**Background**

We build fuser units for a large maker of production copiers, under a price review every year. We need the lower frame of the unit: the part that carries the pressure roller, presses it against the heated roller, releases it for jams, and slides into the copier on a drawer.

**Goals**

- Press each end of the roller with 750 N, adjustable in service from 650 to 800 N, and hold it with the drive off.
- On release, lower the roller's bearings by at least 2.5 mm. When shut, leave 1 mm of further give for a hot roller or a wrapped sheet.
- Last 50,000 closings.
- Report nip open and nip shut to the copier at 5 V.
- Shield what lies below from the rollers' heat.

**Constraints**

- 6,000 units a year. Price aim: €45, with tooling paid separately.
- At most 560 mm long, 215 mm wide, 220 mm high and 2.5 kg.
- 360 mm between the inner faces of the ends. The pressure roller's guide rings are 19 mm in diameter.
- The upper frame returns the roller load. It screws down with M4 at two points at each end, 83.5 mm apart and 181 mm above the underside.
- The release drive gives 5 N m through a sprung, slotted coupling for a 3 mm cross pin, 16.5 mm above the underside. It must engage at any angle.
- Two sockets in the copier, 91 mm apart across and 39.5 mm in height, locate the unit. They take 8.5 mm pins stepped to 6.5 mm, at up to 60 N each.
- A 16-way drawer connector mates blind, up to 1 mm out of place each way.
- Paper-path parts need journals of 10 mm (a gear), 8 mm (a hinge) and 3.5 mm (two arms).
- The heated roller runs at about 200 °C. Moulded plastic pieces over 5 g must meet UL 94 V-0.

The designer's answer:

**Where 800 N goes**

The worst setting is 800 N at each end, so I size for that. The force starts in a pressure mechanism on the lower frame, passes through both rollers and returns through the upper frame to the M4 seats. Insertion adds only 60 N on each locating pin.

The 360 mm between the ends belongs to paper and rollers, so the mechanism goes outside the end plates. The height limit and the low drive axis favour levers that lie across the unit, near its floor. Each is 83 mm long and slopes down 10 degrees when open.

**A folded frame**

A die-cast frame would be stiff, but its seats and threads would need machining. Galvanised sheet brings its pegs, its tabs and the collars for its threads out of the press, needs no paint and fits the €45 aim better. I take two 2 mm side plates joined by a 1.2 mm channel and an angled stay. Twelve windows lighten the channel.

Welding would need a fixture to hold the plates parallel. Instead, both long flanges of the channel run through openings in the plates with 0.1 mm of play in height. They stand 73.9 mm apart over their outsides and set the plates' angle. A peg in an upright slot sets each plate sideways.

The slot for the roller's 19 mm ring is 19.25 mm wide, so the hot ring can drop by its own weight.

**Force from a spring, stroke from a cam**

A cam that pushed the bearing directly would turn any growth of the roller into force. A spring between cam and bearing avoids that. If it started slack, 302 N at 35 N/mm would take 8.6 mm of travel before the nip was fully loaded.

So two arms share one pivot, with the spring caught between them. The cam raises the inner arm and the spring pushes the outer lever up from it. A pin in a slot holds the spring at 34 mm from a free 40.5 mm, which is 6.5 × 35 = 227 N. That preload saves 6.5 × 49/68 = 4.7 mm of cam lift, and the cam needs only 8.1 mm.

The spring acts 68 mm from the pivot and the bearing 27 mm. When shut, the lever yields 2.5 degrees and the spring gives about 302 N after play and flex, so the bearing gets 302 × 68/27 = 760 N. An M4 screw on the spring's cap sets it. Two turns in give about 880 N and three out about 580 N.

The arm rises 9.4 degrees and the lever yields 2.5, so the bearing's seat moves about 3.3 mm. Another 2.5 degrees to the stop leave 1.2 mm of give.

**Turning both cams with 5 N m**

At 800 N the cam's roller carries 800 × 27/48.6 = 444 N. The cam is an eccentric with 4.2 mm of throw. The nip closes late in the half turn, when the spring gives only its preload, 243 N at this setting, and each cam carries 243 × 68/48.6 = 340 N. Two then need about 2 × 340 × 4.2 = 2.9 N m. Friction at a coefficient of 0.15 adds about 0.4 N m in the bushes and 0.7 N m in the cams' rollers. The total of about 4 N m leaves some of the drive's 5 N m.

A flat on each lobe, 14.1 mm from the axis, holds the nip shut without power. The roller has to climb about 0.17 mm to leave it.

One shaft joins the cams. It is 5/16 inch bright bar, 448 mm long, in sintered bronze bushes. The load acts 6.1 mm from the middle of each bush, so bending is 444 × 6.1 / 49 mm³ = 55 MPa. The cams lie against the bushes and locate the shaft endwise, which saves grooves and rings. The 3 mm drive pin passes through the shaft, so the coupling finds it within half a turn.

**The pivot that wants to tip**

The pivot takes 800 − 444 = 356 N. The cam's roller sits close to the plate while the bearing load acts 13.5 mm out. Balance therefore puts the pivot's reaction (800 × 13.5 − 444 × 5.1) / 356 = 24 mm from the plate. A pivot held only by the plate would bend at 356 × 21.2 / 21.2 mm³ = 356 MPa beside its collar, and would put 8.5 N m into 2 mm sheet.

A U-shaped bracket therefore carries the outer end. One M3 screw holds it to the plate, and two M4 screws hold it to the channel's flange where that passes through. The holes have room, so the bracket is pushed up against the pivot before tightening.

A sleeve through lever and arm keeps the set in line while it is off the pivot. Its wall is only 0.9 mm and the two arms pinch it, so it is hardened boron steel.

**Pieces for 6,000 a year**

With tooling paid apart, the sheet pieces come from progressive dies; a brake then folds the long flanges of channel and stay. Laser cutting would avoid the dies but leave thread collars and pegs as extra work. Bends have an inner radius of one thickness, with reliefs where an end meets flat sheet.

Cam arms, cams and rollers are pressed and sintered to shape, and the cams and rollers are hardened for the 50,000 closings. One arm, cam, roller, sleeve and spring serves both ends, which helps the price. Only the levers and pivot brackets are mirrored. The plates' pins and studs are headed from wire and staked.

The cover below is moulded in PBT-GF30 V0 with a 2.5 mm wall, 1 degree of draft and no slides. Its slot for the shaft is open at the top, so the cover can rise past it. Felt lines its floor.

**Blind mating and wires**

The two locating pins are pointed and of unequal length, 72 and 56 mm, so they engage one after the other. The bought connector floats 1.2 mm left, right, up and down in its bracket.

A half-disc flag on the shaft passes a slotted photo sensor. One edge marks open, the other shut. The main wires run in a glass-fibre sleeve outside the channel's right flange, tied through slots near its edge.

**Building and servicing it**

Studs are staked into the plates first. The plates slide over the channel, and stay and screws close the frame. Shaft, bushes and cams follow. Each lever set is built aside, slid onto its pivot and closed with its bracket. Flag, connector and harness come next. The lined cover rises from below, finds the channel's holes with its pegs and is held by two M3 screws.

In service, the nip screws are turned from above after loosening a lock nut. The cover comes off with two screws and one plug.

**Check against the brief**

- **Nip force, 650 to 800 N:** the mechanism gives about 580 to 880 N. The load path misses. The roller's slot leans 5 degrees to the left, which carries the load 11.5 mm over by the seats' height, 131 mm above the slot's foot. If all of it closes through the M4 seats, the left one takes 800 × (37 + 11.5)/83.5 = 465 N. The rear seat has 10.5 mm of metal at its bend, so it sees 465 × 9 / 7 mm³ = 598 MPa if it can turn. The sheet yields at about 220 MPa. I kept the seats narrow, with a window through the bend to keep them flat. Before the side plates are released, all four seats must be braced to carry the full load, which is 800 − 465 = 335 N at the right ones, and be tested under it. That adds to the price and the mass. The model still lacks this bracing.
- **Held with the drive off:** met, by the cam's flat.
- **Release 2.5 mm, give 1 mm:** met, 3.3 and 1.2 mm.
- **50,000 closings:** to be tested. The lever's arched inner cheek works at an estimated 180 MPa at 750 N. The channel's scallop beside the pivot bracket is estimated at 190 to 230 MPa, with little or no margin to yield, so the channel needs stronger or thicker sheet before that test. The bracket's M4 screws work near their grip; their load and tightening torque must be worked out, and a third screw added if they can slip.
- **Open and shut signal:** met at 5 V, as an edge at each position; after switching on, the drive must turn the shaft to find one.
- **Heat shielding and 200 °C roller:** to be tested. No temperature is worked out yet; those of the cover, the home sensor and the space below must be measured with the roller hot.
- **UL 94 V-0:** met by the grade of cover and connector.
- **Size:** met, about 508 × 195 × 197 mm, hanging plugs included.
- **Mass 2.5 kg:** estimated at about 2 kg, 1.7 kg of it metal, to be weighed.
- **Width between the ends, and guide rings:** met, 360 mm between the plates' faces and 0.25 mm of play.
- **Drive 5 N m, any angle:** met by calculation, about 4 N m; the friction in it is to be tested.
- **Upper frame's screw points, sockets and journals:** met in position and size. If the long pin's 6 mm tail alone took 60 N at the tip, it would see 60 × 72 / 21.2 mm³ = 204 MPa; the staked joint in the 2 mm plate is to be tested.
- **Connector, 1 mm:** met, 1.2 mm.
- **€45 at 6,000 a year:** not costed; pieces, assembly and the missing bracing have still to be priced against it. Shared pieces, unpainted sheet, pressed thread collars and a shaft without grooves serve it.

design.py (build123d, millimetres) builds the pieces and their assembly, and ends with product, the parts list, where each made piece names the folder of its shop programs. Its other words: bodies: what moves as one, the first standing still; joins: how the copies of a body hold; joints: a tree, each at 0 in the pose drawn; flexible: thin and springy; stops: copies that meet at the end of a range; followers: pushed along until they touch; springs: their two ends; cables: drawn only; order: each copy with the way it comes from, and how far; show: about six seconds of the product at work; part_of: the larger machine; in_place: wound, tied or threaded where it sits; yearly: how many are made in a year; spec: the ratings, loads, sizes and flows of such a product; drives: what moves each axis. Part 1 of 3:

FILE: design.py
"""Lower frame of a production copier's fuser: side plates, channel, pressure levers on a cam shaft, cover and harness.

X runs across the frame, Y along it from the rear (connector) end to the front, Z up.
"""
import math
from collections import namedtuple

from build123d import *


# Sheet. Every bend has an inner radius of one thickness, so a leg is flat from two thicknesses off the outer corner.
PLATE_T = 2
SHEET_T = 1.2
PLATE_BEND = 2 * PLATE_T
SHEET_BEND = 2 * SHEET_T
CORNER_R = 1.5
RELIEF_W = 2
RELIEF_DEPTH = 1.4
RELIEF_R = 0.8
M3_CLEAR = 3.4
M4_PITCH = 0.7
PEG_D = 3
PEG_PLAY = 0.2
THIN_PEG_H = 0.7
TENON_PLAY = 0.1

# Side plates
HALF_GAP = 180
PLATE_OUT = HALF_GAP + PLATE_T
FOOT_X = (-42, 39)
FOOT_Z = 6
FOOT_BEVEL = 3
EAR_X = -56
EAR_Z = 53
RIGHT_X = 95
NOTCH_X = (-35, 25)
SLOT_FOOT = (1.5, 50)
GUIDE_RING_D = 19  # the slot guides the outer ring of a ball bearing 6800 on the pressure roller's journal
GUIDE_RING_PLAY = 0.25  # the hot ring drops by its weight between punched edges
SLOT_W = GUIDE_RING_D + GUIDE_RING_PLAY
SLOT_R = 8.5
SLOT_LEAN = 5
TOP_Z = 181
HIGH_Z = 190
TOP_REACH = 19
LIP_REACH = 7.5
LIP_END_X = 90
SEAT_END_X = 61
SEAT_HOLE_Y = 10
SEAT_HOLE_X = (-45, 38.5)
SEAT_RING = (8, 0.15)  # diameter, depth: the flat that the collar's tool coins round each hole
SEAT_PEG_X = 51.5
SEAT_PEG_D = 4
BEND_WINDOW_W = 5.5
UPPER_WINDOW_X = (64.5, 90.5)
UPPER_WINDOW_Z = (125.5, 145.5)
BUSHING_TAB_X = (68, 87)
BUSHING_TAB_Z = 142
BUSHING_TAB_REACH = 13
BUSHING_AT = (77.5, -7.5)
BUSHING_HOLE = (10, 5)
GUIDE_TAB_X = (54.5, 66.5)
GUIDE_TAB_Z = 98
GUIDE_TAB_REACH = 14
GUIDE_HOLE_Y = 8.5
GUIDE_WINDOW_X = 51.5
GUIDE_WINDOW_TOP = 113.5
LEDGE_X = (34, 43)
LEDGE_Z = 62.5
LEDGE_REACH = 5
SIDE_TAB_X = -66
SIDE_TAB_Z = (142.5, 151)
SIDE_TAB_REACH = 9
LOW_WINDOW = (-12, 16, 32.5, 41)
LEVER_WINDOW_X = (-38, -19)
CLIP_AT = (55, 56.3)
CLIP_HOLE = 3.2  # the panel hole of a miniature push-mount clip
HIGH_LIP = 7
HIGH_WINDOW = (3, 0.8)  # width, reach past the bend; in the front plate's high seat, centred to leave it two sound legs

# Pins and studs, staked into the plates
LONG_PIN_AT = (38.5, 100)
SHORT_PIN_AT = (-52.5, 139.5)
GEAR_STUD_AT = (48, 135.5)
ARM_STUD_AT = (39.5, 154)
HINGE_STUD_AT = (-64.5, 161.5)
PIVOT_AT = (29, 47)
COLLAR_H = 4.5
PIN_COLLAR_D = 11
PIN_BODY_D = 8.5
PIN_SHANK_D = 6.5
PIN_TIP_D = 2
PIN_POINT = 11
LONG_PIN = (38, 72)  # lengths to the step and to the tip
SHORT_PIN = (23, 56)
GEAR_STUD_COLLAR_D = 13
GEAR_STUD_D = 10
GEAR_STUD_L = 23
GEAR_STUD_GROOVE = (19.5, 8, 1.1)  # start, diameter, width: for DIN 6799 size 8
ARM_STUD_COLLAR = (6, 7)
ARM_STUD_D = 3.5
ARM_STUD_L = 18.5
HINGE_STUD_D = 8
HINGE_STUD_L = 10
PIVOT_COLLAR_D = 14
PIVOT_D = 6
PIVOT_ROOT_R = 0.5
PIVOT_POINT = 1  # it leads the lever set's sleeve and the bracket's eye on
END_CHAMFER = 0.5
Tail = namedtuple("Tail", "d head_d head_h")
BIG_TAIL = Tail(6, 8.5, 0.7)
SMALL_TAIL = Tail(4, 5.5, 0.6)
TAIL_PLAY = 0.1

# Channel
CHANNEL_X = (-40.2, 33.7)
CHANNEL_Z = 8.3
CHANNEL_TOP = 31
CHANNEL_END_TOP = 30
WINDOW_PITCH = 48
WINDOW_COUNT = 6
WINDOW_L = 32
WINDOW_R = 3
WINDOW_ROWS = ((-6.5, -34), (6, 22.5))  # inner and outer edge of each row
WINDOW_CHAMFER = (9, 7.5)
EMBOSS_Y = 96
EMBOSS_D = 16
EMBOSS_H = 1.2
CLINCH_HOLE = 4.2
COVER_PEG_Y = 145
DRAWER_HOLE_Y = 167.5
DRAWER_HOLE_D = 9
BUSH_WINDOW_W = 14.5
CHANNEL_PEG = (12, 18)
CHANNEL_PEG_SLOT = 5
CHANNEL_SCREWS = [(CHANNEL_PEG[0] + side * 10.5, CHANNEL_PEG[1]) for side in (-1, 1)]
# Both long flanges run on through the plates and clock them: the left as a tenon, the right as a tongue for the pivot's bracket
TENON_Z = (16, 24)
TONGUE_Z = (12, CHANNEL_TOP)
TONGUE_SCALLOP = [(171.4, 13.8, 3), (176.5, 13.8, 5), (179.4, TONGUE_Z[0], 2)]  # y, z, radius: it eases the tongue's load into the long bend, which ends there
TONGUE_RELIEF = (5, 2.5)  # reach into the floor, radius: the round cut that frees the long bend from the end flange
TONGUE_END = 201
TONGUE_SCREWS = [(196, z) for z in (16.5, 26.5)]
TONGUE_HOLE = 4.8  # for M4, with room for the bracket to settle on the pivot
MORTISE_SIDE = 0.4
TIE_Y = (-86, 9, 83, 159)
TIE_EDGE = 4  # from each tie's slot to the sheet's edge
TIE_Z = CHANNEL_TOP - TIE_EDGE

# Stay
STAY_Z = 55
STAY_X = 68.6
STAY_HALF = 156
STAY_CREASE_X = 57.3
STAY_CREASE = 6  # degrees
STAY_STRIP_W = 7
STAY_PAD_W = 10.3
STAY_PADS = ((-145, -107), (-22, 13), (93, 141))
STAY_STRIP_HOLES = (-135, -125.5, -116, 104, 118.5, 133)
STAY_HOLES = ((61.7, -148.5, 3), (61.7, 136.5, 3), (62.5, -92.5, 2))
STAY_SLIT_Y = (-14, 3.5)
STAY_TONGUE_Y = (-12, -2)
STAY_LOW_TOP = 64
STAY_HIGH_TOP = 73.5
STAY_LOW_Y = (-135, 152)
STAY_TAB_X = 58
STAY_SCREW = (62.5, 69.5)
STAY_PEG = (62.5, 61.5)
STAY_STRIP_PEG = (-4, -24)  # from the crease

# Front strap, outside the front plate
STRAP_X = (-28, 42)
STRAP_Z = (58, 77)
STRAP_DEPTH = 27.5
STRAP_LIP = 6
STRAP_LIP_X = (-20, 26)
STRAP_LIP_HOLE = (18, 2)  # place, width; it runs through the bend
STRAP_FOOT_X = -52
STRAP_SCREW = (-46.5, 65)
STRAP_TIE = (-18, STRAP_Z[0] + TIE_EDGE)  # it keeps the leads off the lever

# Connector bracket, outside the rear plate
BRACKET_X = (-28, 18.2)
BRACKET_Z = 45
DECK_Z = 60.5
BRACKET_TOP = 66
BRACKET_L = 70
BOX_START = 27  # the box begins beyond the pressure lever
ARM_BOTTOM = 57.8
DECK_STRIP_X = -12.5
DECK_END_X = 14
DECK_WINDOW_Y = -47
WIRE_NOTCH = (-44, -33, 52)
BRACKET_SCREWS = ((-16.5, 70), (24, 61.5))
BRACKET_PEG = (34, 61.5)
BRACKET_LEFT_PEG = (-22.5, 66)
BRACKET_TIE = (-28, BRACKET_TOP - TIE_EDGE)

# Cam shaft, bushes and cams
SHAFT_AT = (-15, 16.5)
SHAFT_D = 5 / 16 * 25.4  # bright bar
SHAFT_Y = (-226, 222)
SHAFT_POINT = 2  # it leads the copier's coupling on
SHAFT_BORE = 8.05  # of bushes, cams and flag
Pin = namedtuple("Pin", "d length wall")
HUB_PIN = Pin(2.5, 12, 0.5)  # ISO 8752
DRIVE_PIN = Pin(3, 16, 0.6)  # ISO 8752; the slot of the copier's sprung coupling drops over it within half a turn
DRIVE_PIN_Y = -218
BUSH_D = 12
BUSH_L = 3.6
BUSH_FLAT = 5.3
BUSH_FLANGE = (15, 1.5)
BUSH_PLAY = 0.1
END_PLAY = 0.3  # between each cam and its bush
# The cams lie against the bushes, so that their load hardly bends the shaft
CAM_D = 20.4
CAM_THROW = 4.2
CAM_REST = 14.1  # a flat on the lobe, where the roller rests past centre while the nip is shut
CAM_REST_R = 5
CAM_W = 6.2
CAM_HUB = (11.6, 8)  # diameter, length
CAM_HUB_R = 0.3
CAM_HUB_JAW = (3, 0.6)  # height above the axis, radius: the hub is open toward the heel, which leaves the cam's face 1.5 wide or more all round
CAM_HUB_MOUTH = 100  # degrees between the jaws' tips, which meet the bore squarely
PRESSED_EDGE = (0.3, 0.2)  # chamfer of a sintered piece, and the flat in which it ends

# Home flag and its sensor, in the cover's front end. One edge of the vane marks the nip open, the other shut
FLAG_Y = 218
FLAG_R = 12
FLAG_T = 1.5
FLAG_HUB = (12, 7)  # diameter, length
SENSOR_BODY = (9, 14, 6)  # length behind the slot, width, height
SENSOR_SLOT = (6.5, 5)  # depth, width
SENSOR_GAP = 1.5  # from the vane's rim to the slot's floor
SENSOR_EAR_T = 2
SENSOR_SCREW_X = 13.5
SENSOR_SOCKET = (4.5, 5)  # place, depth
SENSOR_PEG = (2, 2)  # diameter, length; under the socket
SENSOR_BOSS_D = 6.5
TAPPING = (2.9, 9.5)
TAPPING_PILOT = 2.3

# Pressure levers, drawn about their pivot with X along the lever
LEVER_Y = 195.5
LEVER_DROP = 10  # degrees
LEVER_W = 21
LEVER_X = (-74, 9)
LEVER_TOP = 9.5
CHEEK_Z = (-3, -11.5, -8)  # the lower edge beside the spring, under the bearing and at the pivot
BACK_SLOT = (-4.5, -2, 4.4)  # across the back: from, to, half its length; it ends short of the bends
HEEL_SLOT = (3.5, 6, 3.5)  # through the outer bend: from, to, inner end
ARCH_Z = 2.5  # of the inner cheek, over the roller
ARCH_R = 15  # the arch falls gently from its crest toward the bearing, where the nip's load bends the cheek
SLOT_CHEEK_Z = -16.5  # of the outer cheek
LEVER_LIFT = 9.7  # degrees that the cam raises it at most; 9.4 on the flat
LEVER_YIELD = 2.5  # degrees that the nip presses it back against the spring, which leaves 3.3 mm of stroke at the bearing
LEVER_GIVE = 5  # degrees to the end of its slot, which leaves the bearing 1.2 mm for a hot roller and a wrapped sheet
SPRING_X = -68
BEARING_X = -27  # where the pressure roller's load bearing stands on it
NIP_LOAD = 750  # newtons at each end

# Pivot brackets, which carry the pivots' outer ends. Each is pushed up against its pivot, and screwed so to the plate and the channel's tongue
EYE_R = 6.5
EYE_PLAY = 0.3  # beside the lever
EYE_LEG_Z = (22.5, 36)  # at its bend; the foot's screw is driven under it
EYE_LEG_X = 15.5
PIVOT_FOOT_X = 16
PIVOT_FOOT_Z = (9, 27)
PIVOT_FOOT_HOLE = 4  # for M3, with room to settle

# A sleeve through both cheeks and the arm's hub holds each lever set in line against its spring while it is off the pivot
PIVOT_SLEEVE_D = 7.9
PIVOT_SLEEVE_CHAMFER = 0.3

# Cam arms inside the levers, with their rollers and springs
ARM_T = 9
ARM_EYE = 6.1  # radius; the whole eye stands out on both sides as a hub
ARM_HUB_PLAY = 0.3  # to each cheek, which keeps it clear of the lever's bends
HOOK_X = (-59.7, -55.3)  # between the spring and the cam's hub
TOE_X = -74.5
TOE_T = 2.3  # at the tip; the sole lies level with the cover's floor
TOE_SPIGOT = (3, 2.5)  # width, height
ROLLER_D = 14
ROLLER_W = 6.6
FOLLOWER_HEAD = (9, 1.2)
JOURNAL_D = 7
FOLLOWER_HOLE = 6
FOLLOWER_PRESS = 0.05  # over a knurl
FOLLOWER_TAIL_D = 5
PIN_PLAY = 0.1
SIDE_PLAY = 0.2
SLOT_PLAY = 0.4
PIN_END = 1
SPRING_D = 15
SPRING_WIRE = 2.6
SPRING_COILS = 7
SPRING_Z = -30
SPRING_L = 34
SPRING_FREE = 40.5  # 35 N a millimetre: 227 N as fitted, 302 N under the nip once play and flex have taken 0.8
CAP_D = 13.5
CAP_T = 1.2
CAP_MOUTH = (6.6, 1.8)  # it clears the lever's tapped collar
CAP_SOCKET = (4.3, 4.2)  # it centres the cap on the screw's tip
CAP_SPIGOT = (9.4, 5)
ADJUSTER_D = 4
ADJUSTER_PITCH = M4_PITCH
ADJUSTER_L = 20
ADJUSTER_TURNS = (-2, 3)  # its setting, in and out: 880 to 580 N on the bearing
NUT_AF = 7
NUT_T = 2
WASHER_T = 0.8

# Cover; sizes at the floor, from where the walls lean out by the draft
WALL = 2.5
DRAFT = 1
INSIDE_R = 1
COVER_HALF_W = 49.2
COVER_WAIST_X = -45.4
COVER_WAIST_Y = 177.4
COVER_Y = (-212, 231)
COVER_BEVEL = (36, 15)  # where the bevel leaves the floor, and its height
RIM_Z = 44
RIGHT_RIM_Z = 35
FRONT_RIM_Z = 50
FIN_Z = 58
RIB_COUNT = 7
RIB_T = 1.2
RIB_DEPTH = 2.2
BOSS_D = 13
COVER_PEG_D = 5
COVER_PLAY = 0.7  # at pegs and screws, for shrinkage and for its growth in the heat
COVER_HOLE_D = 14
RAIL_NOTCH = (-31, 10, 6)  # centre, width, height
SHAFT_SLOT_W = 10  # in the rear wall
POCKET = (-43, -4, 182.5, 202)  # in the floor, under cam and toe
POCKET_DEPTH = 1
LINER_T = 3
LINER_X = (-38, 33)
LINER_HALF = 157

# Drawer connector and harness
CONNECTOR_X = -6.8
CONNECTOR_H = 12.5
CONNECTOR_NECK = 21.6
CONNECTOR_FLOAT = 1.2  # left, right, up and down
CONNECTOR_CATCH = 1.7  # half a millimetre is left at the end of the float
CONNECTOR_FLANGE = (40, 4.5)
CONNECTOR_BLOCK = (27, 2)  # width, and the step down to the flange's ears
BLADE = (25, 15, 5)
WAYS = 8  # in each of two rows
WAY_PITCH = 2.5
WAY_W = 1.8
WAY_FLOOR = 1
CONTACT_START = 7.5
WIRE_D = 1.3
SLEEVE_D = 5.4
SLEEVE_WALL = 0.4
TIE_W, TIE_T = 2.5, 1  # the strap of a cable tie 2.5 x 100
TIE_HEAD = (5, 4.7, 3.6)  # length, width, height
TIE_SLOT = (TIE_W + 1, TIE_T + 1)
TIE_STANDOFF = SLEEVE_D / 2 + TIE_T
GUARD_WALL = 1.2
PLUG = (7, 4.5)  # length and thickness
PLUG_PITCH = 2

FLOOR_TOP = CHANNEL_Z + SHEET_T
WINDOW_Y = [(k - (WINDOW_COUNT - 1) / 2) * WINDOW_PITCH for k in range(WINDOW_COUNT)]
DECK_WINDOW_X = [CONNECTOR_X + side * (CONNECTOR_NECK / 2 + CONNECTOR_FLOAT) for side in (-1, 1)]
CAM_Y = PLATE_OUT + BUSH_FLANGE[1] + END_PLAY
CAM_PIN_Z = CAM_W + CAM_HUB[1] / 2
FLAG_PIN_Z = -(FLAG_T + FLAG_HUB[1]) / 2
HUB_PIN_Y = (CAM_Y + CAM_PIN_Z, -CAM_Y - CAM_PIN_Z, FLAG_Y + FLAG_PIN_Z)
SENSOR_AT = Vector(SHAFT_AT[0] + FLAG_R + SENSOR_GAP, FLAG_Y, SHAFT_AT[1] - SENSOR_BODY[2] / 2)
PIVOT_COLLAR_H = LEVER_Y - LEVER_W / 2 - PLATE_OUT - SIDE_PLAY
EYE_Y = LEVER_Y + LEVER_W / 2 + EYE_PLAY - PLATE_OUT
PIVOT_L = EYE_Y + PLATE_T + PIVOT_POINT
PIVOT_BORE = PIVOT_D + PIN_PLAY
LEVER_BORE = PIVOT_SLEEVE_D + PIN_PLAY
TONGUE_X = CHANNEL_X[1] - SHEET_T
ARM_HUB_L = LEVER_W - 2 * PLATE_T - 2 * ARM_HUB_PLAY
JOURNAL_L = ROLLER_W + 2 * SIDE_PLAY
ROLLER_BORE = JOURNAL_D + PIN_PLAY
SHAFT_IN_LEVER = Vector(SHAFT_AT[0] - PIVOT_AT[0], 0, SHAFT_AT[1] - PIVOT_AT[1]).rotate(Axis.Y, LEVER_DROP)
FOLLOWER_AT = (SHAFT_IN_LEVER.X, SHAFT_IN_LEVER.Z + CAM_D / 2 - CAM_THROW + ROLLER_D / 2)

X, Y, Z = Vector(1, 0, 0), Vector(0, 1, 0), Vector(0, 0, 1)
BASE = (Align.CENTER, Align.CENTER, Align.MIN)


# ---- Sketch and sheet-metal features

def plane(axis, at):
    """The sketch plane square to an axis: "x" is drawn in (y, z), "y" in (x, z), "z" in (x, y)."""
    return {"x": Plane.YZ.offset(at), "y": Plane.XZ.offset(-at), "z": Plane.XY.offset(at)}[axis]


def contour(on, corners, r=CORNER_R):
    """A sketch of a polygon with round corners; a corner (u, v, radius) has its own radius."""
    points, turns = [Vector(*corner[:2]) for corner in corners], []
    for k, (at, corner) in enumerate(zip(points, corners)):
        radius = corner[2] if len(corner) > 2 else r
        back, ahead = ((points[i] - at).normalized() for i in (k - 1, k + 1 - len(points)))
        half = math.radians(back.get_angle(ahead)) / 2
        reach, bulge = radius / math.tan(half), radius / math.sin(half) - radius
        turns.append([at + back * reach, at + (back + ahead).normalized() * bulge, at + ahead * reach] if radius else [at])
    with BuildSketch(on) as sketch:
        with BuildLine():
            for k, turn in enumerate(turns):
                Line(turns[k - 1][-1], turn[0])
                if len(turn) > 1:
                    ThreePointArc(*turn)
        make_face()
    return sketch.sketch


def between(axis, span, sketch, mode):
    extrude(sketch, amount=span[1] - span[0], dir={"x": X, "y": Y, "z": Z}[axis], mode=mode)


def panel(axis, span, corners, r=CORNER_R):
    """A flat leg that fills the span along the axis."""
    between(axis, span, contour(plane(axis, span[0]), corners, r), Mode.ADD)


def window(axis, span, corners, r=CORNER_R):
    between(axis, span, contour(plane(axis, span[0]), corners, r), Mode.SUBTRACT)


def box(u0, u1, v0, v1):
    return [(u0, v0), (u1, v0), (u1, v1), (u0, v1)]


def holes(axis, span, spots):
    """Round holes (u, v, diameter)."""
    with BuildSketch(plane(axis, span[0])) as sketch:
        for u, v, d in spots:
            with Locations((u, v)):
                Circle(d / 2)
    between(axis, span, sketch.sketch, Mode.SUBTRACT)


def slot(axis, span, start, end, width):
    """A slot whose round ends have their centres at start and end."""
    with BuildSketch(plane(axis, span[0])) as sketch:
        SlotCenterPoint((Vector(start) + Vector(end)) / 2, end, width)
    between(axis, span, sketch.sketch, Mode.SUBTRACT)


def tie_slots(axis, span, spots):
    """A slot at each (u, v), lying along u, for a cable tie that is drawn round the sheet's edge."""
    length, width = TIE_SLOT
    for u, v in spots:
        window(axis, span, box(u - length / 2, u + length / 2, v - width / 2, v + width / 2), 0.6)


def bend(start, end, leg_a, leg_b, t):
    """The quarter round between two legs; start and end lie on the outer corner, from which the legs run."""
    run = Vector(end) - Vector(start)
    with BuildSketch(Plane(start, x_dir=leg_a, z_dir=leg_a.cross(leg_b))) as sketch:
        with Locations((2 * t, 2 * t)):
            Circle(2 * t)
            Circle(t, mode=Mode.SUBTRACT)
        Rectangle(2 * t, 2 * t, align=Align.MIN, mode=Mode.INTERSECT)
    extrude(sketch.sketch, amount=run.length, dir=run.normalized())


def relief(u, v, side, depth=RELIEF_DEPTH):
    """Corners of the slit beside a bend that ends at (u, v), from the bend outward."""
    return [(u, v, 0), (u, v - depth, RELIEF_R), (u + side * RELIEF_W, v - depth, RELIEF_R)]


# Forms pressed into the sheet. "at" lies on the face from which the form rises along "way".
Form = namedtuple("Form", "kind at way d h hole", defaults=[None])
# A collar is as high as its hole's metal gives: four turns of thread at least.
COLLAR_HEIGHT = {(3, SHEET_T): 1.1, (3, PLATE_T): 1.4, (4, PLATE_T): 1.7}


def tapped(at, way, d, t):
    return Form("tapped", Vector(at), way, d, COLLAR_HEIGHT[d, t])


def peg(at, way, d=PEG_D, h=0.9):
    return Form("peg", Vector(at), way, d, h)


def press_forms(forms, t):
    for form in forms:
        r = form.d / 2
        with Locations(Plane(form.at - form.way * t, z_dir=form.way)):
            if form.kind == "peg":
                Cylinder(r, t + form.h, align=BASE)
                Cylinder(r, form.h, align=BASE, mode=Mode.SUBTRACT)
            elif form.kind == "emboss":
                with Locations((0, 0, t)):
                    Cone(r + form.h, r, form.h, align=BASE)
                Cone(r + form.h, r, form.h, align=BASE, mode=Mode.SUBTRACT)
                Cylinder(form.hole / 2, t + form.h, align=BASE, mode=Mode.SUBTRACT)
            else:
                Cylinder(r + t / 2, t + form.h, align=BASE)
                Cylinder(r, t + form.h, align=BASE, mode=Mode.SUBTRACT)


def flatted(on, d, flat):
    """A sketch of a circle with a flat on its lower side."""
    with BuildSketch(on) as sketch:
        Circle(d / 2)
        with Locations((0, -flat)):
            Rectangle(d, d, align=(Align.CENTER, Align.MAX), mode=Mode.SUBTRACT)
    return sketch.sketch


# ---- Side plates. The inner face lies at y = 0; "out" is +1 at the front and -1 at the rear.

def slot_corner(side, rise, *radius):
    """A point on the journal slot's left (-1) or right (+1) flank, so far above its foot."""
    spot = Vector(side * SLOT_W / 2, rise).rotate(Axis.Z, SLOT_LEAN)
    return (SLOT_FOOT[0] + spot.X, SLOT_FOOT[1] + spot.Y, *radius)


def fitted(span):
    """The opening for a tenon that fills the span."""
    return span[0] - TENON_PLAY / 2, span[1] + TENON_PLAY / 2


def plate_foot():
    """The outline from the notch for the channel's tenon along the lower edge."""
    (z0, z1), notch_x = fitted(TENON_Z), CHANNEL_X[0] + SHEET_T + MORTISE_SIDE
    return [
        (FOOT_X[0], z1, 1), (notch_x, z1, MORTISE_SIDE), (notch_x, z0, MORTISE_SIDE), (FOOT_X[0], z0, 1), (FOOT_X[0], FOOT_Z),
        (FOOT_X[1] - FOOT_BEVEL, FOOT_Z), (FOOT_X[1], FOOT_Z + FOOT_BEVEL),
    ]


def top_flange(out, x0, x1, z, corners):
    bend((x0, 0, z), (x1, 0, z), -Z, Y * out, PLATE_T)
    panel("z", (z - PLATE_T, z), [(x0, out * PLATE_BEND, 0), *[(x, out * y) for x, y in corners], (x1, out * PLATE_BEND, 0)])


def inward_tab(out, xs, top, reach, hangs=False):
    """A level tab that is bent in from a window's lower edge, or hangs from its upper edge."""
    corner = top - PLATE_T if hangs else top
    bend((xs[0], out * PLATE_T, corner), (xs[1], out * PLATE_T, corner), Z if hangs else -Z, Y * -out, PLATE_T)
    panel("z", (top - PLATE_T, top), [(xs[0], -out * PLATE_T, 0), (xs[0], -out * reach), (xs[1], -out * reach), (xs[1], -out * PLATE_T, 0)])


def bend_window(x, y, z, way, width=BEND_WINDOW_W, depth=RELIEF_DEPTH):
    """A window through the bend whose outer corner lies at (y, z); it keeps the flange flat beside a form or a hole."""
    x0, x1, reach = x - width / 2, x + width / 2, PLATE_BEND + depth
    window("y", (y, y + way * PLATE_BEND), box(x0, x1, z - reach, z + reach), depth - 0.2)
    window("z", (z - PLATE_BEND, z), box(x0, x1, y - reach, y + reach), depth - 0.2)


def plate_features(out, seat_x0, left_seat):
    """What both plates have: the seats of the upper frame, the guide tab, and the holes for channel, shaft and studs."""
    web = (0, out * PLATE_T)
    top_flange(out, seat_x0, LIP_END_X, TOP_Z, [(seat_x0, TOP_REACH), (SEAT_END_X, TOP_REACH), (SEAT_END_X, LIP_REACH), (LIP_END_X, LIP_REACH)])
    top_flange(out, *left_seat, TOP_Z, [(x, TOP_REACH - 1) for x in left_seat])
    for x in (*SEAT_HOLE_X, SEAT_PEG_X):
        bend_window(x, 0, TOP_Z, out)
    inward_tab(out, GUIDE_TAB_X, GUIDE_TAB_Z, GUIDE_TAB_REACH)
    window("y", web, box(*LOW_WINDOW))
    window("y", web, box(TONGUE_X - MORTISE_SIDE, CHANNEL_X[1] + MORTISE_SIDE, *fitted(TONGUE_Z)), MORTISE_SIDE)
    between("y", web, flatted(Plane((SHAFT_AT[0], 0, SHAFT_AT[1]), X, Y), BUSH_D + BUSH_PLAY, BUSH_FLAT + BUSH_PLAY / 2), Mode.SUBTRACT)
    holes("y", web, [(*PIVOT_AT, BIG_TAIL.d + TAIL_PLAY), (*ARM_STUD_AT, SMALL_TAIL.d + TAIL_PLAY), *[(*at, M3_CLEAR) for at in CHANNEL_SCREWS]])


def seat_rings(out):
    holes("z", (TOP_Z, TOP_Z - SEAT_RING[1]), [(x, out * SEAT_HOLE_Y, SEAT_RING[0]) for x in SEAT_HOLE_X])


def plate_forms(out):
    return [
        *[tapped((x, out * SEAT_HOLE_Y, TOP_Z - PLATE_T), -Z, 4, PLATE_T) for x in SEAT_HOLE_X],
        tapped((sum(GUIDE_TAB_X) / 2, -out * GUIDE_HOLE_Y, GUIDE_TAB_Z - PLATE_T), -Z, 3, PLATE_T),
        peg((SEAT_PEG_X, out * SEAT_HOLE_Y, TOP_Z), Z, SEAT_PEG_D),
        *[peg((x, 0, z), Y * -out) for x, z in (CHANNEL_PEG, STAY_PEG)],
    ]


FRONT_PLATE_FORMS = [
    *plate_forms(1),
    tapped((STRAP_SCREW[0], 0, STRAP_SCREW[1]), -Y, 3, PLATE_T),
    peg((-60.5, 0, 125), -Y, 3.5),
    peg((-60.5, PLATE_T, 173), Y),
]
REAR_PLATE_FORMS = [
    *plate_forms(-1),
    *[tapped((x, 0, z), Y, 3, PLATE_T) for x, z in BRACKET_SCREWS],
    tapped((STAY_SCREW[0], -PLATE_T, STAY_SCREW[1]), -Y, 3, PLATE_T),
    *[peg((x, -PLATE_T, z), -Y) for x, z in (BRACKET_PEG, BRACKET_LEFT_PEG, (-30, 58))],
    Form("emboss", Vector(-43, -PLATE_T, 83), -Y, 7.5, 0.8, 3),
]


def make_front_plate():
    web = (0, PLATE_T)
    top, high = TOP_Z - PLATE_BEND, HIGH_Z - PLATE_BEND
    left_seat, high_seat = (-52, NOTCH_X[0]), (-72.5, -63)
    side_root = SIDE_TAB_X + PLATE_BEND
    with BuildPart() as plate:
        panel("y", web, [
            *plate_foot(), (FOOT_X[1], 52, 3), (73, 52), (73, 81), (79, 81), (83, 77), (91, 77), (RIGHT_X, 82, 3),
            (RIGHT_X, top - RELIEF_DEPTH), (LIP_END_X, top - RELIEF_DEPTH, RELIEF_R), (LIP_END_X, top, 0), (NOTCH_X[1], top, 0),
            (NOTCH_X[1], 124), (36, 124), (36, 109.5), (15.5, 109.5), (15.5, 93),
            slot_corner(1, 42.3), slot_corner(1, 0, SLOT_R), slot_corner(-1, 0, SLOT_R), slot_corner(-1, 41.5),
            (-15, 91), (-21.5, 97), (-21.5, 109), (NOTCH_X[0], 117), (NOTCH_X[0], top, 0),
            *relief(left_seat[0], top, -1), (left_seat[0] - RELIEF_W, 197), (high_seat[1] + RELIEF_W, 197),
            *relief(high_seat[1], high, 1)[::-1], *relief(high_seat[0], high, -1), (high_seat[0] - RELIEF_W, 189.5), (-80.5, 189.5), (-80.5, 182),
            (-68, 182, 4), (-68, 170, 2), (-73.5, 166, 8), (-73.5, SIDE_TAB_Z[1] + RELIEF_W, 8),
            (side_root + 1, SIDE_TAB_Z[1] + RELIEF_W, RELIEF_R), (side_root + 1, SIDE_TAB_Z[1], RELIEF_R), (side_root, SIDE_TAB_Z[1], 0),
            (side_root, SIDE_TAB_Z[0], 0), (side_root + 1, SIDE_TAB_Z[0], RELIEF_R), (side_root + 1, SIDE_TAB_Z[0] - RELIEF_W, RELIEF_R),
            (-75, SIDE_TAB_Z[0] - RELIEF_W), (-75, 120, 4), (EAR_X, 102, 3), (EAR_X, 57), (-51, EAR_Z), (FOOT_X[0], EAR_Z),
        ])
        # upper window, with the tab for the cable bushing
        root = BUSHING_TAB_Z + PLATE_T
        (x0, x1), (z0, z1) = UPPER_WINDOW_X, UPPER_WINDOW_Z
        window("y", web, [(x0, z0), (x1, z0), (x1, z1), (BUSHING_TAB_X[1], z1, 1.2), (BUSHING_TAB_X[1], root, 0), (BUSHING_TAB_X[0], root, 0), (BUSHING_TAB_X[0], z1, 1.2), (x0, z1)])
        inward_tab(1, BUSHING_TAB_X, BUSHING_TAB_Z, BUSHING_TAB_REACH, hangs=True)
        (x, y), (w, d) = BUSHING_AT, BUSHING_HOLE
        window("z", (BUSHING_TAB_Z - PLATE_T, BUSHING_TAB_Z), box(x - w / 2, x + w / 2, y - d / 2, y + d / 2), 1)
        # stepped window round the guide tab
        root = GUIDE_TAB_Z - PLATE_BEND
        window("y", web, [
            (GUIDE_WINDOW_X, root - RELIEF_DEPTH, 1.2), (GUIDE_TAB_X[0], root - RELIEF_DEPTH, 1.2), (GUIDE_TAB_X[0], root, 0), (GUIDE_TAB_X[1], root, 0), (GUIDE_TAB_X[1], 89),
            (86.5, 89), (86.5, 106), (73, 106.5, 3), (71, GUIDE_WINDOW_TOP), (GUIDE_WINDOW_X, GUIDE_WINDOW_TOP),
        ])
        # ledge over the sensor's plug
        root = LEDGE_Z + PLATE_T
        window("y", web, [
            (LEDGE_X[0] - RELIEF_W, 55.3), (LEDGE_X[1] + RELIEF_W, 55.3),
            *relief(LEDGE_X[1], root, 1, -RELIEF_DEPTH)[::-1], *relief(LEDGE_X[0], root, -1, -RELIEF_DEPTH),
        ])
        inward_tab(1, LEDGE_X, LEDGE_Z, LEDGE_REACH, hangs=True)
        plate_features(1, NOTCH_X[1], left_seat)
        top_flange(1, *high_seat, HIGH_Z, [(x, 11) for x in high_seat])
        holes("z", (HIGH_Z - PLATE_T, HIGH_Z), [(sum(high_seat) / 2, 7.8, 2)])
        bend_window(sum(high_seat) / 2, 0, HIGH_Z, 1, *HIGH_WINDOW)
        bend((SIDE_TAB_X, 0, SIDE_TAB_Z[0]), (SIDE_TAB_X, 0, SIDE_TAB_Z[1]), X, Y, PLATE_T)
        panel("x", (SIDE_TAB_X, SIDE_TAB_X + PLATE_T), [(PLATE_BEND, SIDE_TAB_Z[0], 0), *[(SIDE_TAB_REACH, z) for z in SIDE_TAB_Z], (PLATE_BEND, SIDE_TAB_Z[1], 0)])
        window("y", web, box(*LEVER_WINDOW_X, 33, 59))
        window("y", web, box(-43.5, -40.5, 94.5, 100), 1.2)
        window("y", web, box(-53, -49, 82, 84), RELIEF_R)
        window("y", web, box(24.5, 29.5, 61.5, 63.5), RELIEF_R)
        holes("y", web, [
            (*HINGE_STUD_AT, BIG_TAIL.d + TAIL_PLAY), (*STAY_SCREW, M3_CLEAR), (*CLIP_AT, CLIP_HOLE), (53, 66.5, 11),
            (39.5, 140, 3.2), (46.5, 140, 2.6), (79.5, 116, 3.5), (89.5, 83, 4), (-54.5, 155.5, 2.6), (-65, 133.5, 2), (-35.5, 107.5, 3), (-57.5, 193, 2.2), (-57.5, 186.5, 2),
        ])
        press_forms(FRONT_PLATE_FORMS, PLATE_T)
        seat_rings(1)
    return plate.part


def make_rear_plate():
    web = (0, -PLATE_T)
    top, high = TOP_Z - PLATE_BEND, HIGH_Z - PLATE_BEND
    seat_x0, left_seat, high_seat = 31, (-53, -37), (-73.5, -55)
    with BuildPart() as plate:
        panel("y", web, [
            *plate_foot(), (FOOT_X[1], 58, 4), (53, 58, 4), (60, 52), (69, 52), (73, 57), (73, 75), (89, 76), (RIGHT_X, 81, 3),
            (RIGHT_X, top - RELIEF_DEPTH), (LIP_END_X, top - RELIEF_DEPTH, RELIEF_R), (LIP_END_X, top, 0),
            *relief(seat_x0, top, -1), (seat_x0 - RELIEF_W, top + 1, RELIEF_R), (NOTCH_X[1] - 1, top - 1), (NOTCH_X[1] - 1, 80.5),
            slot_corner(1, 29.8), slot_corner(1, 0, SLOT_R), slot_corner(-1, 0, SLOT_R), slot_corner(-1, 34),
            (-15, 83), (-23, 92, 4), (-28, 92), (NOTCH_X[0], 100), (NOTCH_X[0], top - RELIEF_DEPTH, RELIEF_R), (left_seat[1], top - RELIEF_DEPTH, RELIEF_R), (left_seat[1], top, 0),
            *relief(left_seat[0], top, -1), (high_seat[1], high, 0), (high_seat[0], high, 0),
            (high_seat[0], 121, 3), (EAR_X, 104, 3), (EAR_X, 57), (-51, EAR_Z), (FOOT_X[0], EAR_Z),
        ])
        root = GUIDE_TAB_Z - PLATE_BEND
        window("y", web, [
            (GUIDE_WINDOW_X, root - RELIEF_DEPTH, 1.2), (GUIDE_TAB_X[0], root - RELIEF_DEPTH, 1.2), (GUIDE_TAB_X[0], root, 0),
            *relief(GUIDE_TAB_X[1], root, 1), (GUIDE_TAB_X[1] + RELIEF_W, GUIDE_WINDOW_TOP), (GUIDE_WINDOW_X, GUIDE_WINDOW_TOP),
        ])
        plate_features(-1, seat_x0, left_seat)
        bend_window(sum(GUIDE_TAB_X) / 2, -PLATE_T, GUIDE_TAB_Z, 1)
        # the high seat ends in a lip that is turned down
        lip = 12
        bend((high_seat[0], 0, HIGH_Z), (high_seat[1], 0, HIGH_Z), -Z, -Y, PLATE_T)
        panel("z", (HIGH_Z - PLATE_T, HIGH_Z), box(*high_seat, PLATE_BEND - lip, -PLATE_BEND), 0)
        bend((high_seat[0], -lip, HIGH_Z), (high_seat[1], -lip, HIGH_Z), -Z, Y, PLATE_T)
        panel("y", (-lip, PLATE_T - lip), [(high_seat[0], high, 0), *[(x, HIGH_Z - HIGH_LIP) for x in high_seat], (high_seat[1], high, 0)])
        window("y", web, box(*UPPER_WINDOW_X, UPPER_WINDOW_Z[0] - 2, UPPER_WINDOW_Z[1] - 2))
        window("y", web, box(77, 91, 91, 112))
        window("y", web, box(56.5, 66.5, 76, 87))
        window("y", web, box(-64, -48, 149, 161.5))
        window("y", web, [(-65.5, 127.5), (-49, 110), (-44, 112), (-49, 129.5)])
        window("y", web, box(*LEVER_WINDOW_X, 31, 40))
        holes("y", web, [
            *[(*at, BIG_TAIL.d + TAIL_PLAY) for at in (LONG_PIN_AT, SHORT_PIN_AT, GEAR_STUD_AT)],
            (22, 75, 2.6), (39, 79, 3), (80, 165, 2.6), (60.5, 133, 2),
        ])
        press_forms(REAR_PLATE_FORMS, PLATE_T)
        seat_rings(-1)
    return plate.part


# ---- Channel, stay, strap and bracket

CHANNEL_FORMS = [
    *[Form("emboss", Vector(0, out * EMBOSS_Y, FLOOR_TOP), Z, EMBOSS_D, EMBOSS_H, CLINCH_HOLE) for out in (1, -1)],
    peg((16, -140.5, CHANNEL_Z), -Z, h=THIN_PEG_H),
    *[tapped((x, out * (HALF_GAP - SHEET_T), z), Y * -out, 3, SHEET_T) for out in (1, -1) for x, z in CHANNEL_SCREWS],
]


def channel_window(inner, outer, y):
    """A window's corners; the corner that points at an emboss is cut off."""
    corners = [(outer, y - WINDOW_L / 2), (outer, y + WINDOW_L / 2)]
    for way in (1, -1):
        end = y + way * WINDOW_L / 2
        if abs(abs(end) - EMBOSS_Y) < WINDOW_L / 2:
            corners += [(inner + math.copysign(WINDOW_CHAMFER[0], outer), end), (inner, end - way * WINDOW_CHAMFER[1])][::way]
        else:
            corners.append((inner, end))
    return corners


def make_channel():
    floor = (CHANNEL_Z, FLOOR_TOP)
    rise = CHANNEL_Z + SHEET_BEND
    x0, x1, y1 = CHANNEL_X[0] + SHEET_BEND, CHANNEL_X[1] - SHEET_BEND, HALF_GAP - SHEET_BEND
    end_x, side_y = (x0 + SHEET_T, x1 - SHEET_T), y1 - SHEET_T
    tenon = [(side_y, TENON_Z[0], 1), *[(PLATE_OUT + 1, z, 1) for z in TENON_Z], (side_y, TENON_Z[1], 1), (side_y, CHANNEL_TOP, CORNER_R)]
    tongue = [*TONGUE_SCALLOP, *[(TONGUE_END, z, 3) for z in TONGUE_Z]]
    root_y = TONGUE_SCALLOP[0][0]
    peg_travel = (CHANNEL_PEG_SLOT - PEG_D - PEG_PLAY) / 2
    with BuildPart() as channel:
        freed = [(x1 - TONGUE_RELIEF[0], y, TONGUE_RELIEF[1]) for y in (root_y, side_y + 0.1)]
        half = [(x1, root_y, 0), *freed, (end_x[1], side_y + 0.1, 1), (end_x[1], y1, 0), (end_x[0], y1, 0), (end_x[0], side_y, 1), (x0, side_y, 0)]
        panel("z", floor, half + [(x, -y, r) for x, y, r in half[::-1]])
        for x, inward, end in zip(CHANNEL_X, (1, -1), (tenon, tongue)):
            stop = end[0][0]
            bend((x, -stop, CHANNEL_Z), (x, stop, CHANNEL_Z), X * inward, Z, SHEET_T)
            half = [(stop, rise, 0), *end]
            panel("x", (x, x + inward * SHEET_T), half + [(-y, z, r) for y, z, r in half[::-1]])
        tie_slots("x", (TONGUE_X, CHANNEL_X[1]), [(y, TIE_Z) for y in TIE_Y])
        holes("x", (TONGUE_X, CHANNEL_X[1]), [(out * y, z, TONGUE_HOLE) for out in (1, -1) for y, z in TONGUE_SCREWS])
        for out in (1, -1):
            y = out * HALF_GAP
            flange = (y, y - out * SHEET_T)
            bend((end_x[0], y, CHANNEL_Z), (end_x[1], y, CHANNEL_Z), Y * -out, Z, SHEET_T)
            panel("y", flange, [(end_x[0], rise, 0), (end_x[1], rise, 0), (end_x[1], CHANNEL_END_TOP), (end_x[0], CHANNEL_END_TOP)], 3)
            slot("y", flange, *[(CHANNEL_PEG[0], CHANNEL_PEG[1] + way * peg_travel) for way in (-1, 1)], PEG_D + PEG_PLAY)
            # the bush's window runs through the bend
            u0, u1 = SHAFT_AT[0] - BUSH_WINDOW_W / 2, SHAFT_AT[0] + BUSH_WINDOW_W / 2
            window("y", (y, out * y1), box(u0, u1, 0, SHAFT_AT[1] + BUSH_WINDOW_W / 2), 3)
            window("z", floor, box(u0, u1, out * (y1 - 2), y + out * 2))
            holes("z", floor, [(0, out * COVER_PEG_Y, COVER_PEG_D + COVER_PLAY), (0, out * DRAWER_HOLE_Y, DRAWER_HOLE_D)])
        holes("z", floor, [(-4.5, 109, 2)])
        for inner, outer in WINDOW_ROWS:
            for y in WINDOW_Y:
                window("z", floor, channel_window(inner, outer, y), WINDOW_R)
        press_forms(CHANNEL_FORMS, SHEET_T)
    return channel.part


STAY_CREASE_AXIS = Axis((STAY_CREASE_X, 0, STAY_Z - SHEET_BEND), -Y)
STAY_STRIP = Plane(STAY_CREASE_AXIS.position, X.rotate(Axis.Y, -STAY_CREASE), Z.rotate(Axis.Y, -STAY_CREASE)).offset(SHEET_T)
STAY_FORMS = [peg(STAY_STRIP.from_local_coords((*STAY_STRIP_PEG, SHEET_T)), STAY_STRIP.z_dir, h=THIN_PEG_H)]


def make_stay():
    floor, flange = (STAY_Z - SHEET_T, STAY_Z), (STAY_X - SHEET_T, STAY_X)
    y0, y1, root = -STAY_HALF, STAY_HALF, STAY_X - SHEET_BEND
    (s0, s1), (t0, t1) = STAY_SLIT_Y, STAY_TONGUE_Y
    rise, end = floor[0] + SHEET_BEND, HALF_GAP - SHEET_BEND
    low = rise + RELIEF_DEPTH
    crease, strip = STAY_CREASE_AXIS, STAY_STRIP
    with BuildPart() as stay:
        panel("z", floor, box(STAY_CREASE_X, root, y0, y1), 0)
        # the inner strip falls away from a shallow crease
        revolve(contour(plane("x", STAY_CREASE_X), box(y0, y1, *floor), 0), crease, STAY_CREASE)
        pads = [corner for a, b in STAY_PADS for corner in ((-STAY_STRIP_W, a), (-STAY_PAD_W, a), (-STAY_PAD_W, b), (-STAY_STRIP_W, b))]
        extrude(contour(strip, [(0, y0, 0), (-STAY_STRIP_W, y0), *pads, (-STAY_STRIP_W, y1), (0, y1, 0)], 1), SHEET_T, dir=strip.z_dir)
        with BuildSketch(strip):
            with Locations(*[(0.5 - STAY_STRIP_W, y) for y in STAY_STRIP_HOLES]):
                Circle(1.2)
        extrude(amount=SHEET_T, mode=Mode.SUBTRACT)
        # a slit frees the tongue in the middle
        slit = [(0, s0, 0), (-7, s0), (-7, s1), (0, s1, 0), (0, t1, 0), (-5.6, t1, 1), (-5.6, t0, 1), (0, t0, 0)]
        extrude(contour(strip, slit), SHEET_T, dir=strip.z_dir, mode=Mode.SUBTRACT)
        for a, b in ((s0, t0), (t1, s1)):
            revolve(contour(plane("x", STAY_CREASE_X), box(a, b, *floor), 0), crease, STAY_CREASE, mode=Mode.SUBTRACT)
            window("z", floor, [(STAY_CREASE_X, a, 0), (STAY_CREASE_X + 2.7, a), (STAY_CREASE_X + 2.7, b), (STAY_CREASE_X, b, 0)], RELIEF_R)
        holes("z", floor, STAY_HOLES)
        # upright flange, with a tab at each end that lies on the side plate
        bend((STAY_X, y0, floor[0]), (STAY_X, y1, floor[0]), -X, Z, SHEET_T)
        panel("x", flange, [
            (y0, rise, 0), (y1, rise, 0), (y1, low, 1), (end, low, 0), (end, STAY_HIGH_TOP, 0), (STAY_LOW_Y[1] + 1, STAY_HIGH_TOP), (STAY_LOW_Y[1], STAY_LOW_TOP),
            (STAY_LOW_Y[0], STAY_LOW_TOP), (STAY_LOW_Y[0] - 1, STAY_HIGH_TOP), (-end, STAY_HIGH_TOP, 0), (-end, low, 0), (y0, low, 1),
        ])
        for out in (1, -1):
            y = out * HALF_GAP
            tab = (y, y - out * SHEET_T)
            bend((STAY_X, y, low), (STAY_X, y, STAY_HIGH_TOP), -X, Y * -out, SHEET_T)
            panel("y", tab, [(root, low, 0), (root, STAY_HIGH_TOP, 0), (STAY_TAB_X, STAY_HIGH_TOP), (STAY_TAB_X, low)])
            holes("y", tab, [(*STAY_SCREW, M3_CLEAR), (*STAY_PEG, PEG_D + PEG_PLAY)])
        press_forms(STAY_FORMS, SHEET_T)
    return stay.part


STRAP_FORMS = [tapped((STAY_SCREW[0], SHEET_T, STAY_SCREW[1]), Y, 3, SHEET_T)]

def make_front_strap():
    """A bridge over the front bearing; y = 0 is the front plate's outer face."""
    (x0, x1), (z0, z1) = STRAP_X, STRAP_Z
    foot, back = (0, SHEET_T), STRAP_DEPTH - SHEET_T
    left, right = x0 + SHEET_BEND, x1 - SHEET_BEND
    lip_x, high = STRAP_LIP_X, z1 - SHEET_BEND - RELIEF_DEPTH
    with BuildPart() as strap:
        panel("y", (back, STRAP_DEPTH), [
            (left, z0, 0), (right, z0, 0), (right, high, 0), (lip_x[1], high, 1), (lip_x[1], z1 - SHEET_BEND, 0),
            (lip_x[0], z1 - SHEET_BEND, 0), (lip_x[0], high, 1), (left, high, 0),
        ])
        bend((lip_x[0], back, z1), (lip_x[1], back, z1), -Z, Y, SHEET_T)
        panel("z", (z1 - SHEET_T, z1), [(lip_x[0], back + SHEET_BEND, 0), *[(x, back + STRAP_LIP) for x in lip_x], (lip_x[1], back + SHEET_BEND, 0)])
        (x, w), reach = STRAP_LIP_HOLE, SHEET_BEND + 0.8
        window("y", (back, back + SHEET_BEND), box(x - w / 2, x + w / 2, z1 - reach, z1 + reach), 0.7)
        window("z", (z1 - SHEET_BEND, z1), box(x - w / 2, x + w / 2, back - reach, back + reach), 0.7)
        for x, inward in ((x0, 1), (x1, -1)):
            inner = x + inward * SHEET_T
            bend((x, STRAP_DEPTH, z0), (x, STRAP_DEPTH, high), X * inward, -Y, SHEET_T)
            panel("x", (x, inner), box(SHEET_BEND, STRAP_DEPTH - SHEET_BEND, z0, high), 0)
            bend((inner, 0, z0), (inner, 0, high), X * -inward, Y, SHEET_T)
        panel("y", foot, [(x0 - SHEET_T, z0, 0), (x0 - SHEET_T, high, 0), (STRAP_FOOT_X, high), (STRAP_FOOT_X, z0)], 3)
        panel("y", foot, [  # the right foot runs on as an ear for the end cover
            (x1 + SHEET_T, z0, 0), (50, z0), (52, 60), (60, 60), (60, 48), (80, 48), (80, 59), (91, 77), (88, 80), (80, 80), (78, 76), (50, 76), (48, high), (x1 + SHEET_T, high, 0),
        ], 1)
        holes("y", foot, [(*STRAP_SCREW, M3_CLEAR), (76, 60, 2), (76, 71, 2)])
        tie_slots("y", (back, STRAP_DEPTH), [STRAP_TIE])
        press_forms(STRAP_FORMS, SHEET_T)
    return strap.part


def make_connector_bracket():
    """A folded box on two arms; y = 0 is the rear plate's outer face."""
    (x0, x1), foot = BRACKET_X, (0, -SHEET_T)
    left, right = x0 + SHEET_BEND, x1 - SHEET_BEND
    rise, under_deck = BRACKET_Z + SHEET_BEND, DECK_Z - SHEET_BEND
    front = SHEET_BEND - BRACKET_L
    y0, y1 = front + SHEET_T, -BOX_START
    (w0, w1), (n0, n1, notch_z) = DECK_WINDOW_X, WIRE_NOTCH
    jaws = ((left + SHEET_T, w0), (w1, DECK_END_X))
    with BuildPart() as bracket:
        panel("z", (BRACKET_Z, BRACKET_Z + SHEET_T), box(left, right, y0, y1), 0)
        # left wall, deck and left foot
        bend((x0, y0, BRACKET_Z), (x0, y1, BRACKET_Z), X, Z, SHEET_T)
        panel("x", (x0, x0 + SHEET_T), box(y0, y1, rise, under_deck), 0)
        bend((x0, y0, DECK_Z), (x0, y1, DECK_Z), X, -Z, SHEET_T)
        panel("z", (DECK_Z - SHEET_T, DECK_Z), [
            (left, -SHEET_BEND, 0), (left, y0, 0), (jaws[0][0], y0, 1), (jaws[0][0], front, 0), (w0, front, 0), (w0, DECK_WINDOW_Y), (w1, DECK_WINDOW_Y), (w1, front, 0),
            (DECK_END_X, front, 0), (DECK_END_X, -45), (9, -29), (DECK_STRIP_X, -29), (DECK_STRIP_X, -SHEET_BEND, 0),
        ], 1)
        bend((left, 0, DECK_Z - SHEET_T), (DECK_STRIP_X, 0, DECK_Z - SHEET_T), -Y, Z, SHEET_T)
        panel("y", foot, [(left, DECK_Z + SHEET_T, 0), (DECK_STRIP_X, DECK_Z + SHEET_T, 0), (DECK_STRIP_X, 76), (left, 76)])
        slot("y", foot, (left, BRACKET_LEFT_PEG[1]), (BRACKET_LEFT_PEG[0] + 0.5, BRACKET_LEFT_PEG[1]), PEG_D + PEG_PLAY)
        # two jaws, between which the connector floats
        for a, b in jaws:
            bend((a, -BRACKET_L, DECK_Z), (b, -BRACKET_L, DECK_Z), Y, -Z, SHEET_T)
            panel("y", (-BRACKET_L, SHEET_T - BRACKET_L), [(a, under_deck, 0), (a, rise), (b, rise), (b, under_deck, 0)], 1)
        # right wall and right foot
        bend((x1, y0, BRACKET_Z), (x1, y1, BRACKET_Z), -X, Z, SHEET_T)
        wall = (x1 - SHEET_T, x1)
        panel("x", wall, [
            (y0, rise, 0), (y1, rise, 0), (y1, ARM_BOTTOM, 2), (-SHEET_BEND, ARM_BOTTOM, 0), (-SHEET_BEND, BRACKET_TOP, 0),
            (n1, BRACKET_TOP), (n1, notch_z), (n0, notch_z), (n0, BRACKET_TOP), (y0, BRACKET_TOP),
        ], 1)
        tie_slots("x", wall, [BRACKET_TIE])
        bend((wall[0], 0, ARM_BOTTOM), (wall[0], 0, BRACKET_TOP), -Y, X, SHEET_T)
        panel("y", foot, [(x1 + SHEET_T, ARM_BOTTOM, 0), (39, ARM_BOTTOM), (39, BRACKET_TOP), (x1 + SHEET_T, BRACKET_TOP, 0)])
        holes("y", foot, [*[(*at, M3_CLEAR) for at in BRACKET_SCREWS], (*BRACKET_PEG, PEG_D + PEG_PLAY)])
    return bracket.part


# ---- Pressure levers and cam shaft

LEVER_FORMS = [tapped((SPRING_X, 0, LEVER_TOP - PLATE_T), -Z, ADJUSTER_D, PLATE_T)]


def make_pressure_lever(out, drilled=True):
    """The front (out = 1) or rear lever; they mirror each other. The inner cheek arches over the roller, the outer has the slot."""
    (x0, x1), root, half = LEVER_X, LEVER_TOP - PLATE_BEND, LEVER_W / 2
    nose, belly, heel = CHEEK_Z
    pin = Vector(*FOLLOWER_AT)
    arch = [(pin.X - 8, nose, 2), (pin.X - 6, ARCH_Z, 5), (pin.X + 4, ARCH_Z, ARCH_R), (pin.X + 10, ARCH_Z - 4, 4), (pin.X + 10, belly, 3)]
    lobe = [(pin.X - 16, nose, 3), (pin.X - 7, SLOT_CHEEK_Z, 4), (pin.X + 7, SLOT_CHEEK_Z, 4), (pin.X + 15, belly, 5)]
    with BuildPart() as lever:
        panel("z", (LEVER_TOP - PLATE_T, LEVER_TOP), box(x0, x1, PLATE_BEND - half, half - PLATE_BEND), 0)
        for side, middle in ((-out, arch), (out, lobe)):
            cheek = (side * half, side * (half - PLATE_T))
            bend((x0, side * half, LEVER_TOP), (x1, side * half, LEVER_TOP), Y * -side, -Z, PLATE_T)
            panel("y", cheek, [(x0, root, 0), (x0, nose, 2), *middle, (-22, belly, 5), (x1, heel, 7), (x1, root, 0)])
            if drilled:  # the pivot's holes lie near the bends, and are made after them
                holes("y", cheek, [(0, 0, LEVER_BORE)])
        window("z", (root, LEVER_TOP), box(*BACK_SLOT[:2], -BACK_SLOT[2], BACK_SLOT[2]), 1)
        window("z", (root, LEVER_TOP), box(*HEEL_SLOT[:2], out * HEEL_SLOT[2], out * LEVER_W), 1.2)
        window("y", (out * half, out * (half - PLATE_T)), box(*HEEL_SLOT[:2], root - RELIEF_DEPTH, LEVER_TOP), 1.2)
        # the follower's pin lies at the slot's lower end, and meets the upper end when the spring has yielded
        inset = math.degrees(SLOT_PLAY / pin.length)
        slot("y", (out * half, out * (half - PLATE_T)), *[pin.rotate(Axis.Z, -a) for a in (inset, LEVER_GIVE - inset)], FOLLOWER_TAIL_D + 2 * SLOT_PLAY)
        press_forms(LEVER_FORMS, PLATE_T)
    return lever.part


def cam_arm_outline():
    """From the eye past the follower's boss, down the hook, and along the toe on which the spring stands."""
    (fx, fz), (back, front), (w, h) = FOLLOWER_AT, HOOK_X, TOE_SPIGOT
    heel_x, sole = front + 2.3, SPRING_Z - TOE_T
    spigot = [(SPRING_X + w / 2, SPRING_Z, 0.3), (SPRING_X + w / 2, SPRING_Z + h, 1), (SPRING_X - w / 2, SPRING_Z + h, 1), (SPRING_X - w / 2, SPRING_Z, 0.3)]
    return contour(Plane.XY, [
        (ARM_EYE, -ARM_EYE, 6), (ARM_EYE, ARM_EYE, 6), (-1.5, ARM_EYE, 6), (-11, 2, 10), (back + 1.2, fz + 5.5, 5), (back, SPRING_Z, 0.7),
        *spigot, (TOE_X, SPRING_Z, 0.5), (TOE_X, sole, 0.5), (heel_x, sole - (heel_x - TOE_X) * math.tan(math.radians(LEVER_DROP)), 3), (heel_x, SPRING_Z + 1, 3),
        (front, SPRING_Z + 5, 6), (front, fz - 6, 6), (fx + 5, fz - 6, 5), (fx + 12, fz, 10), (-9, -4.5, 6), (-1.5, -ARM_EYE, 6),
    ])


def cam_arm_hub_outline():
    """The eye in its full width, up to a straight step across the arm."""
    with BuildSketch() as outline:
        add(cam_arm_outline())
        Rectangle(2 * ARM_EYE, 4 * ARM_EYE, mode=Mode.INTERSECT)
    return outline.sketch


def make_cam_arm():
    """It lies flat about z = 0, with the pivot on the z axis; one shape serves both ends."""
    with BuildPart() as arm:
        extrude(cam_arm_outline(), ARM_T / 2, both=True)
        extrude(cam_arm_hub_outline(), ARM_HUB_L / 2, both=True)
        pressed_bore(LEVER_BORE, -ARM_HUB_L / 2, ARM_HUB_L / 2)
        holes("z", (-ARM_T / 2, ARM_T / 2), [(*FOLLOWER_AT, FOLLOWER_HOLE)])
    return arm.part


def pivot_bracket_forms(out):
    return [tapped((TONGUE_X - PLATE_T, out * (y - PLATE_OUT), z), -X, 4, PLATE_T) for y, z in TONGUE_SCREWS]


def make_pivot_bracket(out):
    """The front (out = 1) or rear bracket; they mirror each other. A U with its web on the channel's tongue; y = 0 is the plate's outer face."""
    (px, pz), (z0, z1), (low, high) = PIVOT_AT, PIVOT_FOOT_Z, EYE_LEG_Z
    root, end = TONGUE_X - PLATE_BEND, EYE_Y + PLATE_T
    near, far = PLATE_BEND, end - PLATE_BEND
    foot, leg = (0, out * PLATE_T), (out * EYE_Y, out * end)
    web = [(near, z1, 0), (near, z0, 0), (far - 3, z0, 4), (far - 3, low, 2.8), (far, low, 0), (far, high, 0), (far - 8, high, 5), (near + 2, z1, 2)]
    with BuildPart() as bracket:
        panel("x", (TONGUE_X - PLATE_T, TONGUE_X), [(out * y, z, r) for y, z, r in web])
        bend((TONGUE_X, 0, z0), (TONGUE_X, 0, z1), -X, Y * out, PLATE_T)
        panel("y", foot, [(root, z0, 0), (root, z1, 0), (PIVOT_FOOT_X, z1), (PIVOT_FOOT_X, z0)], 3)
        holes("y", foot, [(*CHANNEL_SCREWS[1], PIVOT_FOOT_HOLE)])
        bend((TONGUE_X, out * end, low), (TONGUE_X, out * end, high), -X, Y * -out, PLATE_T)
        panel("y", leg, [
            (root, low, 0), (root, high, 0), (root, high + 3, 2), (px + EYE_R, pz - EYE_R + 1, 3), (px + EYE_R, pz + EYE_R), (px - EYE_R, pz + EYE_R),
            (EYE_LEG_X, high + 1, 10), (root - 8, low),
        ], 5)
        holes("y", leg, [(*PIVOT_AT, PIVOT_BORE)])
        press_forms(pivot_bracket_forms(out), PLATE_T)
    return bracket.part


def turned(profile):
    """A round piece from its half section (radius, z)."""
    with BuildPart() as piece:
        with BuildSketch(Plane.XZ):
            Polygon(*profile, align=None)
        revolve(axis=Axis.Z)
    return piece.part


def chamfered_end(d, z, c=END_CHAMFER):
    return [(d / 2, z - c), (d / 2 - c, z), (0, z)]
